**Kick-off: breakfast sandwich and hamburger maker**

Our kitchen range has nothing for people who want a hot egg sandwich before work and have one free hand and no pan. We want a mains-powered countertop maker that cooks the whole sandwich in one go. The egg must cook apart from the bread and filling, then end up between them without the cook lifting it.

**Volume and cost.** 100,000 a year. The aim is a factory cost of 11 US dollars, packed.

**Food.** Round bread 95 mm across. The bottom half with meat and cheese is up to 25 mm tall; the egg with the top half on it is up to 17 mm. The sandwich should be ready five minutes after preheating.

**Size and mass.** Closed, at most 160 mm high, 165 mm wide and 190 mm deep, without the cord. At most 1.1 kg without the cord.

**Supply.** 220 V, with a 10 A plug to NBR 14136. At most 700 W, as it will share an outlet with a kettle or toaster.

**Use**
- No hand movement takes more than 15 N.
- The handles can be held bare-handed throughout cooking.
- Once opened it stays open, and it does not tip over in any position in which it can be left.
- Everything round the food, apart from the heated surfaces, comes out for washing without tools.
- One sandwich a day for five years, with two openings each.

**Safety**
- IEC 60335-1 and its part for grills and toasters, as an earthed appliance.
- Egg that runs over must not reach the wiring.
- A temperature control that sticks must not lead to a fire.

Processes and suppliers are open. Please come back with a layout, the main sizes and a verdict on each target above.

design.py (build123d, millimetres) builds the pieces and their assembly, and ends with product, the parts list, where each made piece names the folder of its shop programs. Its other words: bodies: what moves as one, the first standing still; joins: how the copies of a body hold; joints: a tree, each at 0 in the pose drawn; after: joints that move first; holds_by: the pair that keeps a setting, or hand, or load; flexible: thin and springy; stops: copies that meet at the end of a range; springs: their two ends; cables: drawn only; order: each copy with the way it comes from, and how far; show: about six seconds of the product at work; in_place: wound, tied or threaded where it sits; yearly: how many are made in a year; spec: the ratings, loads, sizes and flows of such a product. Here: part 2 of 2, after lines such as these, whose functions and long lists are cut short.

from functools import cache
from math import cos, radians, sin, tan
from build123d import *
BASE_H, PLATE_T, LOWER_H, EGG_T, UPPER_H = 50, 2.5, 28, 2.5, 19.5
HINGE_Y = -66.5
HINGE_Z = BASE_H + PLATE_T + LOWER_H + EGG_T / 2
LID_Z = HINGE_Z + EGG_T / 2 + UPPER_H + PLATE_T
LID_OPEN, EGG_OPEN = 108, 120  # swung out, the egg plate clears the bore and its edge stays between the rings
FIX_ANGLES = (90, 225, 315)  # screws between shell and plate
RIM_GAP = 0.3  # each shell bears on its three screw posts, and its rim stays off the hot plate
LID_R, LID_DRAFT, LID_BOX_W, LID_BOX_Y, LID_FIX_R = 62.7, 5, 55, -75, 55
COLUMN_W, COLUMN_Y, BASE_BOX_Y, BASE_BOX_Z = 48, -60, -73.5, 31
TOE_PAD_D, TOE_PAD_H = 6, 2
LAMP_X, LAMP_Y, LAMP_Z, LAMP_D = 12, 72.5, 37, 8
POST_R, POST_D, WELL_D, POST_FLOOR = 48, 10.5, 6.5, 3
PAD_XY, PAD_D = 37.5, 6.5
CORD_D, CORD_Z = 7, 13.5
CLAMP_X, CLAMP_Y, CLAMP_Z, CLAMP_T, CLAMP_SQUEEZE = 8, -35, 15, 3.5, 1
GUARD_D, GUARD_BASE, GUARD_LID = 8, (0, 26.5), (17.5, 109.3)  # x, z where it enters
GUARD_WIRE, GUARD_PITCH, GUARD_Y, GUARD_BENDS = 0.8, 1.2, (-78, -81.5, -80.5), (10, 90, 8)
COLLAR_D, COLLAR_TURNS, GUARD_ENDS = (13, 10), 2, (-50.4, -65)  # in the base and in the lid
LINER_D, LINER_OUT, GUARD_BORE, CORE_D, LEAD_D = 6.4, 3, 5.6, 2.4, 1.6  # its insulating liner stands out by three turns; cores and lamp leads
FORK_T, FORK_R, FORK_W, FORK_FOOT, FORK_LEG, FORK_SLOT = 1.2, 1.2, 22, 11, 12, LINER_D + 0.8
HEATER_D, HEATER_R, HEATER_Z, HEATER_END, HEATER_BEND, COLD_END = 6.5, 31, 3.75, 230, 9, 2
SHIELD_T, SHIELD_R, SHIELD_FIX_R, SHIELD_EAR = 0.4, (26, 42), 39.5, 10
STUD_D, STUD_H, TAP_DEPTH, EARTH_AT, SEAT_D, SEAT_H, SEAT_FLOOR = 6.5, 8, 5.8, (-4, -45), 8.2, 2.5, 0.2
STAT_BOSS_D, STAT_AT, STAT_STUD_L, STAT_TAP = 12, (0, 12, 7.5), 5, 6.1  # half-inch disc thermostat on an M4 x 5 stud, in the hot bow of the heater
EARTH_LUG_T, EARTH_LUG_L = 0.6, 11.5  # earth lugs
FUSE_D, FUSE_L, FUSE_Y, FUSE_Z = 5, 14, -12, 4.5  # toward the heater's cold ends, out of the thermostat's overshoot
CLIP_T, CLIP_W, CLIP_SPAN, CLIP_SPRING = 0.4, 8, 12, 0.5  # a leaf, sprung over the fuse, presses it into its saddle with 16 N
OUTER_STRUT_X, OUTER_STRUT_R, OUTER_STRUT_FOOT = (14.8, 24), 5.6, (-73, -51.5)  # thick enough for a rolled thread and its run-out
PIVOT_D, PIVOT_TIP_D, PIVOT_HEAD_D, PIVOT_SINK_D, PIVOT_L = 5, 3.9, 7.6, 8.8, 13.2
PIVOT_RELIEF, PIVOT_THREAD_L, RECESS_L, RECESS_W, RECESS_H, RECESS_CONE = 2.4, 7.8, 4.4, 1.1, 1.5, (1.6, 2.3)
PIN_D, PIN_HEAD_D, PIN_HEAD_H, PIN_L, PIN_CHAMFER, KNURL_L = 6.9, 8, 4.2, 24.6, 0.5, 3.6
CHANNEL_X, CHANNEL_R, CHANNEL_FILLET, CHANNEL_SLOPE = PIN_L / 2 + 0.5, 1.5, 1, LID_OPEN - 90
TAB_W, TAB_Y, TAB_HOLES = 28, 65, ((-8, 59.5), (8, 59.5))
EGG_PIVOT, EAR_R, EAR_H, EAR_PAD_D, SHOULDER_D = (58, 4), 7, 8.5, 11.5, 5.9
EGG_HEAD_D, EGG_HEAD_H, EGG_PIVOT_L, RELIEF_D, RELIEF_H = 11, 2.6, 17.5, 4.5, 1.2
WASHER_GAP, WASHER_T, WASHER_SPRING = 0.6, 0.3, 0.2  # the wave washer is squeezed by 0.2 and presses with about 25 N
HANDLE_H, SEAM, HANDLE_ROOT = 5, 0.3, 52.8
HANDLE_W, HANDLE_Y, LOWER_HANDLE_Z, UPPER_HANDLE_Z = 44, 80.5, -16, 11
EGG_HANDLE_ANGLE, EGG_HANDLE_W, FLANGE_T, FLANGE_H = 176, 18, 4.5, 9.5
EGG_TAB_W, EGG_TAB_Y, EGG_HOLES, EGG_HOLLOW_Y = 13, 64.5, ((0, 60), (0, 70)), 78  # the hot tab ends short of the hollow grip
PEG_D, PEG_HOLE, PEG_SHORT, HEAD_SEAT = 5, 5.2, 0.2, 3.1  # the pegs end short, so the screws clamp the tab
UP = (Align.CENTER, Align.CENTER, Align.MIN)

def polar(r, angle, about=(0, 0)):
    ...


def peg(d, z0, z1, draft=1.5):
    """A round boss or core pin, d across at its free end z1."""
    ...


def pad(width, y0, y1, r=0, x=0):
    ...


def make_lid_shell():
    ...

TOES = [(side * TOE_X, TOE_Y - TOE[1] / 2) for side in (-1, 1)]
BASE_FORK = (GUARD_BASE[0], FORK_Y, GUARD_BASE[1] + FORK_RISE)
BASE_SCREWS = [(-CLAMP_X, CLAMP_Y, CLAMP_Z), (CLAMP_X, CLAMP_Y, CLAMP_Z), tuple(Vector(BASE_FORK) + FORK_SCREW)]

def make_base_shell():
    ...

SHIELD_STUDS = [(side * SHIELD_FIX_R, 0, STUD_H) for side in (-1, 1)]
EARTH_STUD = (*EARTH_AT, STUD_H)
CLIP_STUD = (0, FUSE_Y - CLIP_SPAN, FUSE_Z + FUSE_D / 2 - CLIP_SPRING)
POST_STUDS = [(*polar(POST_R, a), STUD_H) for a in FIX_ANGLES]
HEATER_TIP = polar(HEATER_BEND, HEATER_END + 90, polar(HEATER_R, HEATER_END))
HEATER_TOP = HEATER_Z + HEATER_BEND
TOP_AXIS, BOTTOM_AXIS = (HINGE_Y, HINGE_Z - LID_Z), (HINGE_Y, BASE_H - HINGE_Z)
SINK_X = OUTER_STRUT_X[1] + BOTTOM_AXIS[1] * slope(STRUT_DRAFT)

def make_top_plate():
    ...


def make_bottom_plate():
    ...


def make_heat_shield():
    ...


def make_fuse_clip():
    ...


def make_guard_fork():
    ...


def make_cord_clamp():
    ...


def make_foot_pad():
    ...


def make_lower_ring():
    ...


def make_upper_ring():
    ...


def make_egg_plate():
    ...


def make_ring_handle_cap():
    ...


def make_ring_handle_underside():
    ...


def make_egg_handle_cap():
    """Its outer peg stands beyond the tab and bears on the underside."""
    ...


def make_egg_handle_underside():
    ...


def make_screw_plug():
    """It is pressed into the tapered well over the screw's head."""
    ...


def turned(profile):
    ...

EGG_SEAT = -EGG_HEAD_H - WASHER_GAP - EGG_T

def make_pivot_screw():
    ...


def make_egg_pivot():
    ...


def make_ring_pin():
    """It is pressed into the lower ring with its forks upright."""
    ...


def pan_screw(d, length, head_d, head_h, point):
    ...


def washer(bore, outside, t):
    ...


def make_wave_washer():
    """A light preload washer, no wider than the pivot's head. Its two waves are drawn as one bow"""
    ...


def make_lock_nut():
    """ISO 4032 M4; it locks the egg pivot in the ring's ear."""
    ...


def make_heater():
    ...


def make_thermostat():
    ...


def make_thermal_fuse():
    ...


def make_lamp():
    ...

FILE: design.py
def make_earth_lug():
    with BuildPart() as p:
        with BuildSketch():
            Circle(3.3)
            add(pad(11, -1.7, 1.7, x=-5.5))
            Circle(1.6, mode=Mode.SUBTRACT)
        extrude(amount=EARTH_LUG_T)
        with Locations((3 - EARTH_LUG_L, 0, 1.9)):
            Cylinder(1.8, 6, rotation=(0, 90, 0))
    return p.part

@cache
def guard_line():
    (x0, z0), (x1, z1) = GUARD_BASE, GUARD_LID
    with BuildLine() as line:
        FilletPolyline((x0, GUARD_ENDS[0], z0), (x0, GUARD_Y[0], z0), (x1 - 1.5, GUARD_Y[1], z1 - 27), (x1, GUARD_Y[2], z1), (x1, GUARD_ENDS[1], z1), radius=GUARD_BENDS)
    return Wire(line.edges())


def make_wire_guard():
    """A close-wound coil with its liner; three turns are drawn as two rings"""
    line = guard_line()
    turns = round(line.length / GUARD_PITCH)

    def hoop(d, turn):
        way = line % (turn / turns)
        return Wire.make_circle(d / 2, Plane(line @ (turn / turns), x_dir=Vector(1, 0, 0) - way * way.X, z_dir=way))

    sizes = [COLLAR_D[0]] * COLLAR_TURNS + [GUARD_D] * (turns - 2 * (COLLAR_TURNS + LINER_OUT)) + [COLLAR_D[1]] * COLLAR_TURNS
    crests = [hoop(d - dip, k + at) for k, d in enumerate(sizes, LINER_OUT) for dip, at in ((GUARD_WIRE, 0), (0, 0.2), (0, 0.8))]
    liner = [hoop(LINER_D, k) for k in (0, LINER_OUT - 0.1, turns - LINER_OUT, turns)]
    with BuildPart() as p:
        add(Solid.make_loft(liner[:2] + crests + liner[2:], ruled=True), clean=False)
        add(Solid.make_loft([hoop(GUARD_BORE, k) for k in (*range(0, turns - 1, 3), turns)], ruled=True), clean=False, mode=Mode.SUBTRACT)
    return p.part


def make_toe_pad():
    return turned([(0, 0), (TOE_PAD_D / 2, 0), (TOE_PAD_D / 2 - 0.5, -TOE_PAD_H), (0, -TOE_PAD_H)])


def make_cable_tie():
    with BuildPart() as p:
        add(washer(5.4, 7.4, 2.5))
        with Locations((0, 4.6, 0)):
            Box(4, 3, 2.5, align=UP)
    return p.part


def make_plug():
    """NBR 14136: three 4 mm pins, the outer ones 19 apart, the earth pin 3 off their line."""
    with BuildPart() as p:
        with BuildSketch(Plane.XZ):
            Polygon((17.7, 0), (12, 8.5), (-12, 8.5), (-17.7, 0), (-12, -8.5), (12, -8.5), align=None)
        extrude(amount=18)
        fillet(p.edges().filter_by(Axis.Y), 2)
        add(Rot(-90, 0, 0) * peg(CORD_D + 2, 0, 22, 8))
        with Locations(*[Location((x, -18, z), (90, 0, 0)) for x, z in ((-9.5, 0), (9.5, 0), (0, 3))]):
            Cylinder(2, 19, align=UP)
    return p.part


# Where things stand
TOP = Pos(0, 0, LID_Z)
BOTTOM = Location((0, 0, BASE_H), (0, 180, 0))
PLATES = (BOTTOM, TOP)
RINGS = Pos(0, 0, HINGE_Z)
FLIP = Rot(0, 180, 0)
HANDLES = [RINGS * Pos(0, 0, z) for z in (LOWER_HANDLE_Z, UPPER_HANDLE_Z)]
EGG_HANDLE = RINGS * Rot(0, 0, EGG_HANDLE_ANGLE - 90)
PIVOT_X = SINK_X - (PIVOT_SINK_D - PIVOT_HEAD_D) / 2 + 0.3
PLUG_AT = Location((-76, -217, 8.5), (0, 0, -38))

if __name__ == "__main__":
    m3x5, m3x8 = pan_screw(3, 5, 5.6, 2.4, False), pan_screw(3, 8, 5.6, 2.4, False)
    shell_screw, handle_screw = pan_screw(2.9, 9.5, 5.5, 2.4, True), pan_screw(2.2, 6.5, 4.2, 1.8, True)
    heater, lamp, lug, pivot = make_heater(), make_lamp(), make_earth_lug(), make_pivot_screw()
    handle_cap, handle_underside = make_ring_handle_cap(), make_ring_handle_underside()
    assembly = Compound(children=[
        Location() * make_base_shell(),  # Base shell-1
        TOP * Pos(0, 0, RIM_GAP) * make_lid_shell(),  # Lid shell-1
        BOTTOM * make_bottom_plate(),  # Bottom plate-1
        TOP * make_top_plate(),  # Top plate-1
        RINGS * make_lower_ring(),  # Lower ring-1
        RINGS * make_upper_ring(),  # Upper ring-1
        RINGS * make_egg_plate(),  # Egg plate-1
        *[at * handle_cap for at in HANDLES],  # Ring handle cap
        *[at * FLIP * handle_underside for at in HANDLES],  # Ring handle underside
        EGG_HANDLE * make_egg_handle_cap(),  # Egg handle cap-1
        EGG_HANDLE * FLIP * make_egg_handle_underside(),  # Egg handle underside-1
        *[at * FLIP * Pos(*hole, HEAD_SEAT) * handle_screw for at, holes in zip((*HANDLES, EGG_HANDLE), (TAB_HOLES, TAB_HOLES, EGG_HOLES)) for hole in holes],  # Handle screw
        EGG_HANDLE * FLIP * Pos(*EGG_HOLES[0], HANDLE_H) * make_screw_plug(),  # Screw plug-1
        Location((PIN_L / 2, HINGE_Y, HINGE_Z), (0, 90, 0)) * make_ring_pin(),  # Ring pin-1
        *[Location((side * PIVOT_X, HINGE_Y, HINGE_Z), (0, side * 90, 0)) * pivot for side in (-1, 1)],  # Pivot screw
        RINGS * Pos(*EGG_PIVOT, -EGG_T / 2 - WASHER_GAP - EGG_HEAD_H) * FLIP * make_egg_pivot(),  # Egg pivot-1
        RINGS * Pos(*EGG_PIVOT, -EGG_T / 2 - WASHER_GAP) * make_wave_washer(),  # Wave washer-1
        RINGS * Pos(*EGG_PIVOT, EAR_H) * make_lock_nut(),  # Lock nut-1
        *[at * heater for at in PLATES],  # Heater
        *[at * Pos(0, 0, STUD_H) * make_heat_shield() for at in PLATES],  # Heat shield
        *[at * Pos(x, y, z + SHIELD_T) * m3x5 for at in PLATES for x, y, z in SHIELD_STUDS],  # Shield screw
        *[at * Pos(STAT_AT) * make_thermostat() for at in PLATES],  # Thermostat
        *[at * Pos(0, FUSE_Y, FUSE_Z) * make_thermal_fuse() for at in PLATES],  # Thermal fuse
        *[at * Pos(CLIP_STUD) * make_fuse_clip() for at in PLATES],  # Fuse clip
        *[at * Pos(CLIP_STUD) * Pos(0, 0, CLIP_T) * m3x5 for at in PLATES],  # Clip screw
        *[at * Pos(EARTH_STUD) * lug for at in PLATES],  # Earth lug
        *[at * Pos(*EARTH_AT, STUD_H + EARTH_LUG_T) * m3x5 for at in PLATES],  # Earth screw
        Pos(BASE_FORK) * make_guard_fork(),  # Guard fork-1
        Pos(0, CLAMP_Y, CLAMP_Z) * make_cord_clamp(),  # Cord clamp-1
        *[Pos(x, y, z + t) * shell_screw for (x, y, z), t in zip(BASE_SCREWS, (CLAMP_T, CLAMP_T, FORK_T))],  # Clamp screw
        *[TOP * Pos(*polar(LID_FIX_R, a), SEAT_FLOOR) * FLIP * shell_screw for a in FIX_ANGLES],  # Lid screw
        *[BOTTOM * Pos(x, y, z + POST_FLOOR) * m3x8 for x, y, z in POST_STUDS],  # Base screw
        Location((-LAMP_X, LAMP_Y, LAMP_Z), (-90, 0, 0)) * lamp,  # Green lamp-1
        Location((LAMP_X, LAMP_Y, LAMP_Z), (-90, 0, 0)) * lamp,  # Red lamp-1
        *[Pos(x, PAD_XY) * make_foot_pad() for x in (-PAD_XY, PAD_XY)],  # Foot pad
        *[Pos(*at, TOE_PAD_H) * make_toe_pad() for at in TOES],  # Toe pad
        Location() * make_wire_guard(),  # Wire guard-1
        *[Location(guard_line() @ end + (0, 0.5, 0), (-90, 0, 180)) * make_cable_tie() for end in (0, 1)],  # Cable tie
        PLUG_AT * make_plug(),  # Plug-1
    ])


def copies(name, *numbers):
    return [f"{name}-{n}" for n in numbers]


def made(folder, material, finish, **more):
    return {"folder": folder, "material": material, "finish": finish, **more}


def thread(male, d, pitch, start, end):
    return {"male": male, "d": d, "pitch": pitch, "from": start, "to": end}


def put(names, way=(0, 0, 1), travel=60):
    return {"put": names, "from": list(way), "travel": travel}


def handle_steps(kind, n, screw):
    return [put([f"{kind} handle cap-{n}"]), put([f"{kind} handle underside-{n}"], BELOW), put(copies("Handle screw", screw, screw + 1), BELOW)]


def plate_steps(plate, n, way):
    """The plate is cast round its heater."""
    return [{"put": [f"Heater-{n}"]}, put([plate]), put([f"Thermostat-{n}", f"Thermal fuse-{n}", f"Earth lug-{n}"], way), put([f"Fuse clip-{n}", f"Heat shield-{n}"], way),
            put([f"Earth screw-{n}", f"Clip screw-{n}", *copies("Shield screw", 2 * n - 1, 2 * n)], way)]


def run(body, *points):
    """A smooth run of cable through points of one body."""
    p = [Vector(point) for point in points]
    return [[body, list(at), list((p[min(k + 1, len(p) - 1)] - p[max(k - 1, 0)]).normalized())] for k, at in enumerate(p)]


def wire(colour, through, d=CORE_D):
    """A core of 0.75 mm2, of 0.1 mm strands, in silicone and glass braid, or a lamp's thinner lead; crimps are left out"""
    return {"d": d, "finish": f"{colour} silicone", "through": through}

def in_guard(angle):
    """A core's way through the wire guard; the three lie round its axis."""
    line, (dx, dn) = guard_line(), polar(CORE_D / 2 / cos(radians(30)), angle)
    inside = [["frame" if at < 0.5 else "lid", list(line @ at + (dx, 0, 0) + (line % at).cross(Vector(dn, 0, 0))), list(line % at)] for at in (0, 0.13, 0.25, 0.75, 0.89, 1)]
    tied = [[body, [x, y + 4, z], way] for body, (x, y, z), way in (inside[0], inside[-1])]
    return [tied[0], *inside[1:-1], tied[1]]


def on(plate, *point):
    return tuple((plate * Pos(*point)).position)


# Terminals. The heaters lie in parallel, each behind a thermostat and a fuse on its own plate; the base's fuse feeds both
# The cord is a metre long and is drawn short
CORD = [on(PLUG_AT, 0, 22, 0), (-28, -156, 3.8), (-13, -133, 7.5), (-3, -115, 12.3), (0, -101, CORD_Z), (0, -76, CORD_Z), (0, COLUMN_Y, CORD_Z), (0, CLAMP_Y + 6, CORD_Z)]
FUSE_IN, FUSE_OUT, LID_FUSE_IN, LID_FUSE_OUT = (on(plate, side * (FUSE_L / 2 + 5), FUSE_Y, FUSE_Z) for plate in PLATES for side in (1, -1))
STAT_IN, STAT_OUT, LID_STAT_IN, LID_STAT_OUT = (on(plate * Pos(STAT_AT), 0, y, 18) for plate in PLATES for y in (5, -5))
BASE_IN, BASE_N, LID_IN, LID_N = (on(plate, side * HEATER_TIP[0], HEATER_TIP[1], HEATER_TOP + COLD_END + 9) for plate in PLATES for side in (1, -1))
BASE_E, LID_E = (on(plate, EARTH_AT[0] - EARTH_LUG_L, EARTH_AT[1], STUD_H + 1.9) for plate in PLATES)
LAMP_TABS = [(x + dx, LAMP_Y - 25.5, LAMP_Z) for x in (-LAMP_X, LAMP_X) for dx in (-2, 2)]
RED, NON_STICK, BLACK = "#d4141c paint", "#2b2b2d paint", "#26272b plastic"  # the non-stick coat is PTFE
BELOW = (0, 0, -1)

HINGE = {"type": "hinge", "on": "frame", "at": [0, HINGE_Y, HINGE_Z], "axis": [1, 0, 0], "range": [0, LID_OPEN]}

product = {
    "name": "Breakfast sandwich and hamburger maker",
    "yearly": 100000,
    "pieces": {
        # Shells and handles are a mineral-filled appliance phenolic, good to 200 C
        "Base shell": made("base_shell", "bakelite", RED),
        "Lid shell": made("lid_shell", "bakelite", RED),
        "Bottom plate": made("bottom_plate", "aluminium A380", NON_STICK, threads=[thread(False, 5, 0.8, (side * (SINK_X - PIVOT_RELIEF - 0.3), *BOTTOM_AXIS), (side * (OUTER_STRUT_X[0] + 0.5), *BOTTOM_AXIS)) for side in (-1, 1)]),
        "Top plate": made("top_plate", "aluminium A380", NON_STICK),
        "Lower ring": made("lower_ring", "aluminium A380", NON_STICK),
        "Upper ring": made("upper_ring", "aluminium A380", NON_STICK, threads=[thread(False, 4, 0.7, (*EGG_PIVOT, EGG_T / 2 + RELIEF_H), (*EGG_PIVOT, EAR_H))]),
        "Egg plate": made("egg_plate", "aluminium A380", NON_STICK),
        "Ring handle cap": made("ring_handle_cap", "bakelite", BLACK),
        "Ring handle underside": made("ring_handle_underside", "bakelite", BLACK),
        "Egg handle cap": made("egg_handle_cap", "bakelite", BLACK),
        "Egg handle underside": made("egg_handle_underside", "bakelite", BLACK),
        "Ring pin": made("ring_pin", "stainless steel 304", "stainless steel"),
        "Pivot screw": made("pivot_screw", "stainless steel 304", "stainless steel", threads=[thread(True, 5, 0.8, (0, 0, -PIVOT_RELIEF), (0, 0, -PIVOT_THREAD_L))]),
        "Egg pivot": made("egg_pivot", "stainless steel 304", "stainless steel", threads=[thread(True, 4, 0.7, (0, 0, EGG_SEAT - 0.8), (0, 0, -EGG_PIVOT_L))]),
        "Heat shield": made("heat_shield", "galvanised steel DX51D", "zinc steel"),
        "Fuse clip": made("fuse_clip", "stainless spring steel 301", "stainless steel", flexible=True),
        "Guard fork": made("guard_fork", "galvanised steel DX51D", "zinc steel"),
        "Cord clamp": made("cord_clamp", "PA6-GF30 V0", "black plastic"),
        "Foot pad": made("foot_pad", "silicone", "#dcd6d4 rubber"),
        "Screw plug": made("screw_plug", "silicone", "black rubber"),
        "Wave washer": {"bought": "wave spring washer 6.4 x 11 x 0.3", "material": "stainless spring steel 301", "finish": "stainless steel", "flexible": True, "grams": 0.2},
        "Toe pad": {"bought": "FOOT 6x2", "material": "silicone", "finish": "#dcd6d4 rubber"},
        "Lock nut": {"bought": "ISO4032 M4", "material": "stainless steel", "finish": "stainless steel"},
        # The tapping screws are of the thread-cutting kind, as phenolic needs
        "Handle screw": {"bought": "TAPPING 2.2x6.5", "material": "stainless steel", "finish": "stainless steel"},
        "Lid screw": {"bought": "TAPPING 2.9x9.5", "material": "stainless steel", "finish": "stainless steel"},
        "Clamp screw": {"bought": "TAPPING 2.9x9.5"},
        **{name: {"bought": "ISO7045 M3x5"} for name in ("Shield screw", "Earth screw", "Clip screw")},
        "Base screw": {"bought": "ISO7045 M3x8"},
        # The heaters' ends are sealed after the plates are coated. The thermostats lie in heat paste, which is left out
        "Heater": {"bought": "tubular heater 220 V 300 W, 6.5 mm sheath, for casting in", "material": "steel", "finish": "steel", "grams": 32},
        "Thermostat": {"bought": "bimetal disc thermostat 180 C 250 V 10 A, ceramic body, M4 x 5 stud", "material": "ceramic", "finish": "white ceramic", "grams": 9,
                       "threads": [thread(True, 4, 0.7, (0, 0, 0), (0, 0, -STAT_STUD_L))]},
        "Thermal fuse": {"bought": "thermal fuse 240 C 250 V 10 A, insulated", "material": "brass", "finish": "white", "grams": 2},
        "Red lamp": {"bought": "neon indicator lamp 220 V 0.2 W with resistor, red, 8 mm", "finish": "red plastic", "grams": 2},
        "Green lamp": {"bought": "neon indicator lamp 220 V 0.2 W with resistor, green, 8 mm", "finish": "green plastic", "grams": 2},
        "Earth lug": {"bought": "serrated crimp ring terminal M3", "material": "brass", "finish": "tin", "grams": 0.5},
        "Wire guard": {"bought": "close-wound spring cord guard 8 x 0.8 with widened end turns and glass-silicone liner", "material": "stainless spring steel 301", "finish": "stainless steel", "flexible": True, "grams": 12},
        # Each tie grips the three cores behind an end of the guard; the cores are only drawn
        "Cable tie": {"bought": "PTFE cable tie 2.5 x 100, 260 C", "material": "PTFE", "finish": "white plastic", "grams": 0.2},
        "Plug": {"bought": "mains plug NBR 14136 250 V 10 A, moulded on its cord", "finish": "black plastic", "grams": 25},
    },
    "bodies": {
        "frame": ["Base shell-1"],
        "lid": ["Top plate-1", "Lid shell-1", "Heater-2", "Heat shield-2", "Thermostat-2", "Thermal fuse-2", "Fuse clip-2", "Clip screw-2",
                "Earth lug-2", "Earth screw-2", "Cable tie-2", *copies("Shield screw", 3, 4), *copies("Lid screw", 1, 2, 3)],
        "lower ring": ["Lower ring-1", "Ring pin-1", "Ring handle cap-1", "Ring handle underside-1", *copies("Handle screw", 1, 2)],
        "upper ring": ["Upper ring-1", "Egg pivot-1", "Wave washer-1", "Lock nut-1", "Ring handle cap-2", "Ring handle underside-2", *copies("Handle screw", 3, 4)],
        "egg plate": ["Egg plate-1", "Egg handle cap-1", "Egg handle underside-1", "Screw plug-1", *copies("Handle screw", 5, 6)],
    },
    "joins": [["Ring pin-1", "Lower ring-1", "press"], ["Screw plug-1", "Egg handle underside-1", "press"], ["Bottom plate-1", "Heater-1", "overmould"], ["Top plate-1", "Heater-2", "overmould"],
              *[[name, "Base shell-1", "glue"] for name in copies("Toe pad", 1, 2)],
              *[[name, "Base shell-1", "snap"] for name in ("Foot pad-1", "Foot pad-2", "Red lamp-1", "Green lamp-1")]],
    "joints": [
        {"name": "lid", "moves": "lid", **HINGE, "holds_by": "hand"},
        {"name": "upper ring", "moves": "upper ring", **HINGE, "after": {"lid": LID_OPEN}, "holds_by": "hand"},
        {"name": "lower ring", "moves": "lower ring", **HINGE, "after": {"lid": LID_OPEN, "upper ring": LID_OPEN}, "holds_by": "hand"},
        {"name": "egg plate", "type": "hinge", "on": "upper ring", "moves": "egg plate", "at": [*EGG_PIVOT, HINGE_Z], "axis": [0, 0, -1], "range": [0, EGG_OPEN],
         "holds_by": ["Wave washer-1", "Egg plate-1"]},
    ],
    "stops": [
        {"joint": "lid", "at": 0, "between": ["Top plate-1", "Upper ring-1"]},
        {"joint": "lid", "at": LID_OPEN, "between": ["Top plate-1", "Bottom plate-1"]},
        {"joint": "upper ring", "at": 0, "between": ["Egg plate-1", "Lower ring-1"]},
        {"joint": "upper ring", "at": LID_OPEN, "between": ["Upper ring-1", "Top plate-1"]},
        {"joint": "lower ring", "at": 0, "between": ["Lower ring-1", "Bottom plate-1"]},
        {"joint": "lower ring", "at": LID_OPEN, "between": ["Lower ring-1", "Upper ring-1"]},
        {"joint": "egg plate", "at": 0, "between": ["Egg plate-1", "Upper ring-1"]},
        {"joint": "egg plate", "at": EGG_OPEN, "between": ["Egg plate-1", "Upper ring-1"]},
    ],
    # The guard only bends and drives nothing; as the lid opens it bows out to the rear
    "springs": [{"copy": "Wire guard-1", "from": ["frame", [GUARD_BASE[0], COLUMN_Y, GUARD_BASE[1]]], "to": ["lid", [GUARD_LID[0], LID_BOX_Y, GUARD_LID[1]]]}],
    "cables": [
        {"d": CORD_D, "finish": "black rubber", "through": run("frame", *CORD)},
        wire("brown", run("frame", CORD[-1], (-8, -20, 15), (-20, -12, 24), (-15, -12, 39), FUSE_IN)),
        wire("brown", run("frame", FUSE_OUT, (14, -9, 39), (12, 11, 26), STAT_IN)),
        wire("brown", run("frame", STAT_OUT, (7, -12, 23), BASE_IN)),
        wire("blue", run("frame", CORD[-1], (-2, -22, 17), (-9, -24, 23), BASE_N)),
        wire("green", run("frame", CORD[-1], (8, -22, 15), (24, -28, 22), (22, -43, 37), BASE_E)),
        wire("brown", run("frame", FUSE_OUT, (16, -14, 38), (22, -24, 30), (19, -36, 28), (6, -40, 26)) + in_guard(330)
             + run("lid", (22, -50, 112), (28, -32, 119), (23, -17, 119), (15, -12, 116), LID_FUSE_IN)),
        wire("brown", run("lid", LID_FUSE_OUT, (-14, -9, 116), (-12, 11, 128), LID_STAT_IN)),
        wire("brown", run("lid", LID_STAT_OUT, (-7, -12, 129), LID_IN)),
        wire("blue", run("frame", BASE_N, (-7, -35, 26), (-2, -40, 26)) + in_guard(210) + run("lid", (15, -50, 111), (14, -40, 123), LID_N)),
        wire("green", run("frame", BASE_E, (20, -41, 36), (4, -39, 30)) + in_guard(90) + run("lid", (12, -51, 116), (-8, -52, 118), (-21, -49, 116), LID_E)),
        wire("white", run("frame", LAMP_TABS[0], (-15, 30, 28), (-10, 12, 22), STAT_OUT), LEAD_D),
        wire("white", run("frame", LAMP_TABS[1], (-8, 30, 26), STAT_IN), LEAD_D),
        wire("white", run("frame", LAMP_TABS[2], (14, 28, 33), (18, -6, 37), FUSE_OUT), LEAD_D),
        wire("blue", run("frame", LAMP_TABS[3], (17, 25, 21), (4, -14, 17), BASE_N), LEAD_D),
    ],
    "order": [
        {"put": ["Base shell-1"]},
        put([*copies("Foot pad", 1, 2), *copies("Toe pad", 1, 2)], BELOW), put(["Red lamp-1", "Green lamp-1"], (0, 1, 0)),
        {"put": ["Wire guard-1"], "in_place": "threaded"}, {"put": ["Cable tie-1"], "in_place": "tied"},
        put(["Plug-1"]),  # its cord goes in through the rear hole
        put(["Cord clamp-1", "Guard fork-1"]), put(copies("Clamp screw", 1, 2, 3)),
        {"group": "bottom", "steps": plate_steps("Bottom plate-1", 1, BELOW)},
        put(["@bottom"]), put(copies("Base screw", 1, 2, 3), BELOW),
        {"group": "egg", "steps": [{"put": ["Egg plate-1"]}, *handle_steps("Egg", 1, 5), put(["Screw plug-1"], BELOW)]},
        {"group": "upper", "steps": [
            {"put": ["Upper ring-1"]}, *handle_steps("Ring", 2, 3),
            {"put": ["@egg"], "path": [[*polar(22, 100), 0], [0, 0, -40]]}, put(["Wave washer-1"], BELOW), put(["Egg pivot-1"], BELOW), put(["Lock nut-1"])]},
        {"group": "rings", "steps": [{"put": ["Lower ring-1"]}, *handle_steps("Ring", 1, 1), put(["@upper"]), put(["Ring pin-1"], (1, 0, 0))]},
        put(["@rings"]),
        {"group": "top", "steps": [
            *plate_steps("Top plate-1", 2, (0, 0, 1)), {"put": ["Cable tie-2"], "in_place": "tied"}, put(["Lid shell-1"]), put(copies("Lid screw", 1, 2, 3), BELOW)]},
        put(["@top"], (0, *polar(1, 180 - CHANNEL_SLOPE)), 150),
        put(["Pivot screw-1"], (-1, 0, 0)), put(["Pivot screw-2"], (1, 0, 0)),
    ],
    "show": [
        {"light": True, "seconds": 0.5}, {"move": {"lid": LID_OPEN}, "seconds": 1}, {"move": {"upper ring": LID_OPEN}, "seconds": 0.8},
        {"move": {"upper ring": 0}, "seconds": 0.8}, {"move": {"lid": 0}, "seconds": 0.8}, {"move": {"egg plate": EGG_OPEN}, "seconds": 1},
        {"move": {"lid": LID_OPEN, "upper ring": LID_OPEN, "lower ring": LID_OPEN}, "seconds": 1.2},
    ],
    "spec": {"size": [None, None, 140], "grams": 960, "volts": 220, "watts": 600, "hot": {"Heater-1": 240, "Heater-2": 240}},
}
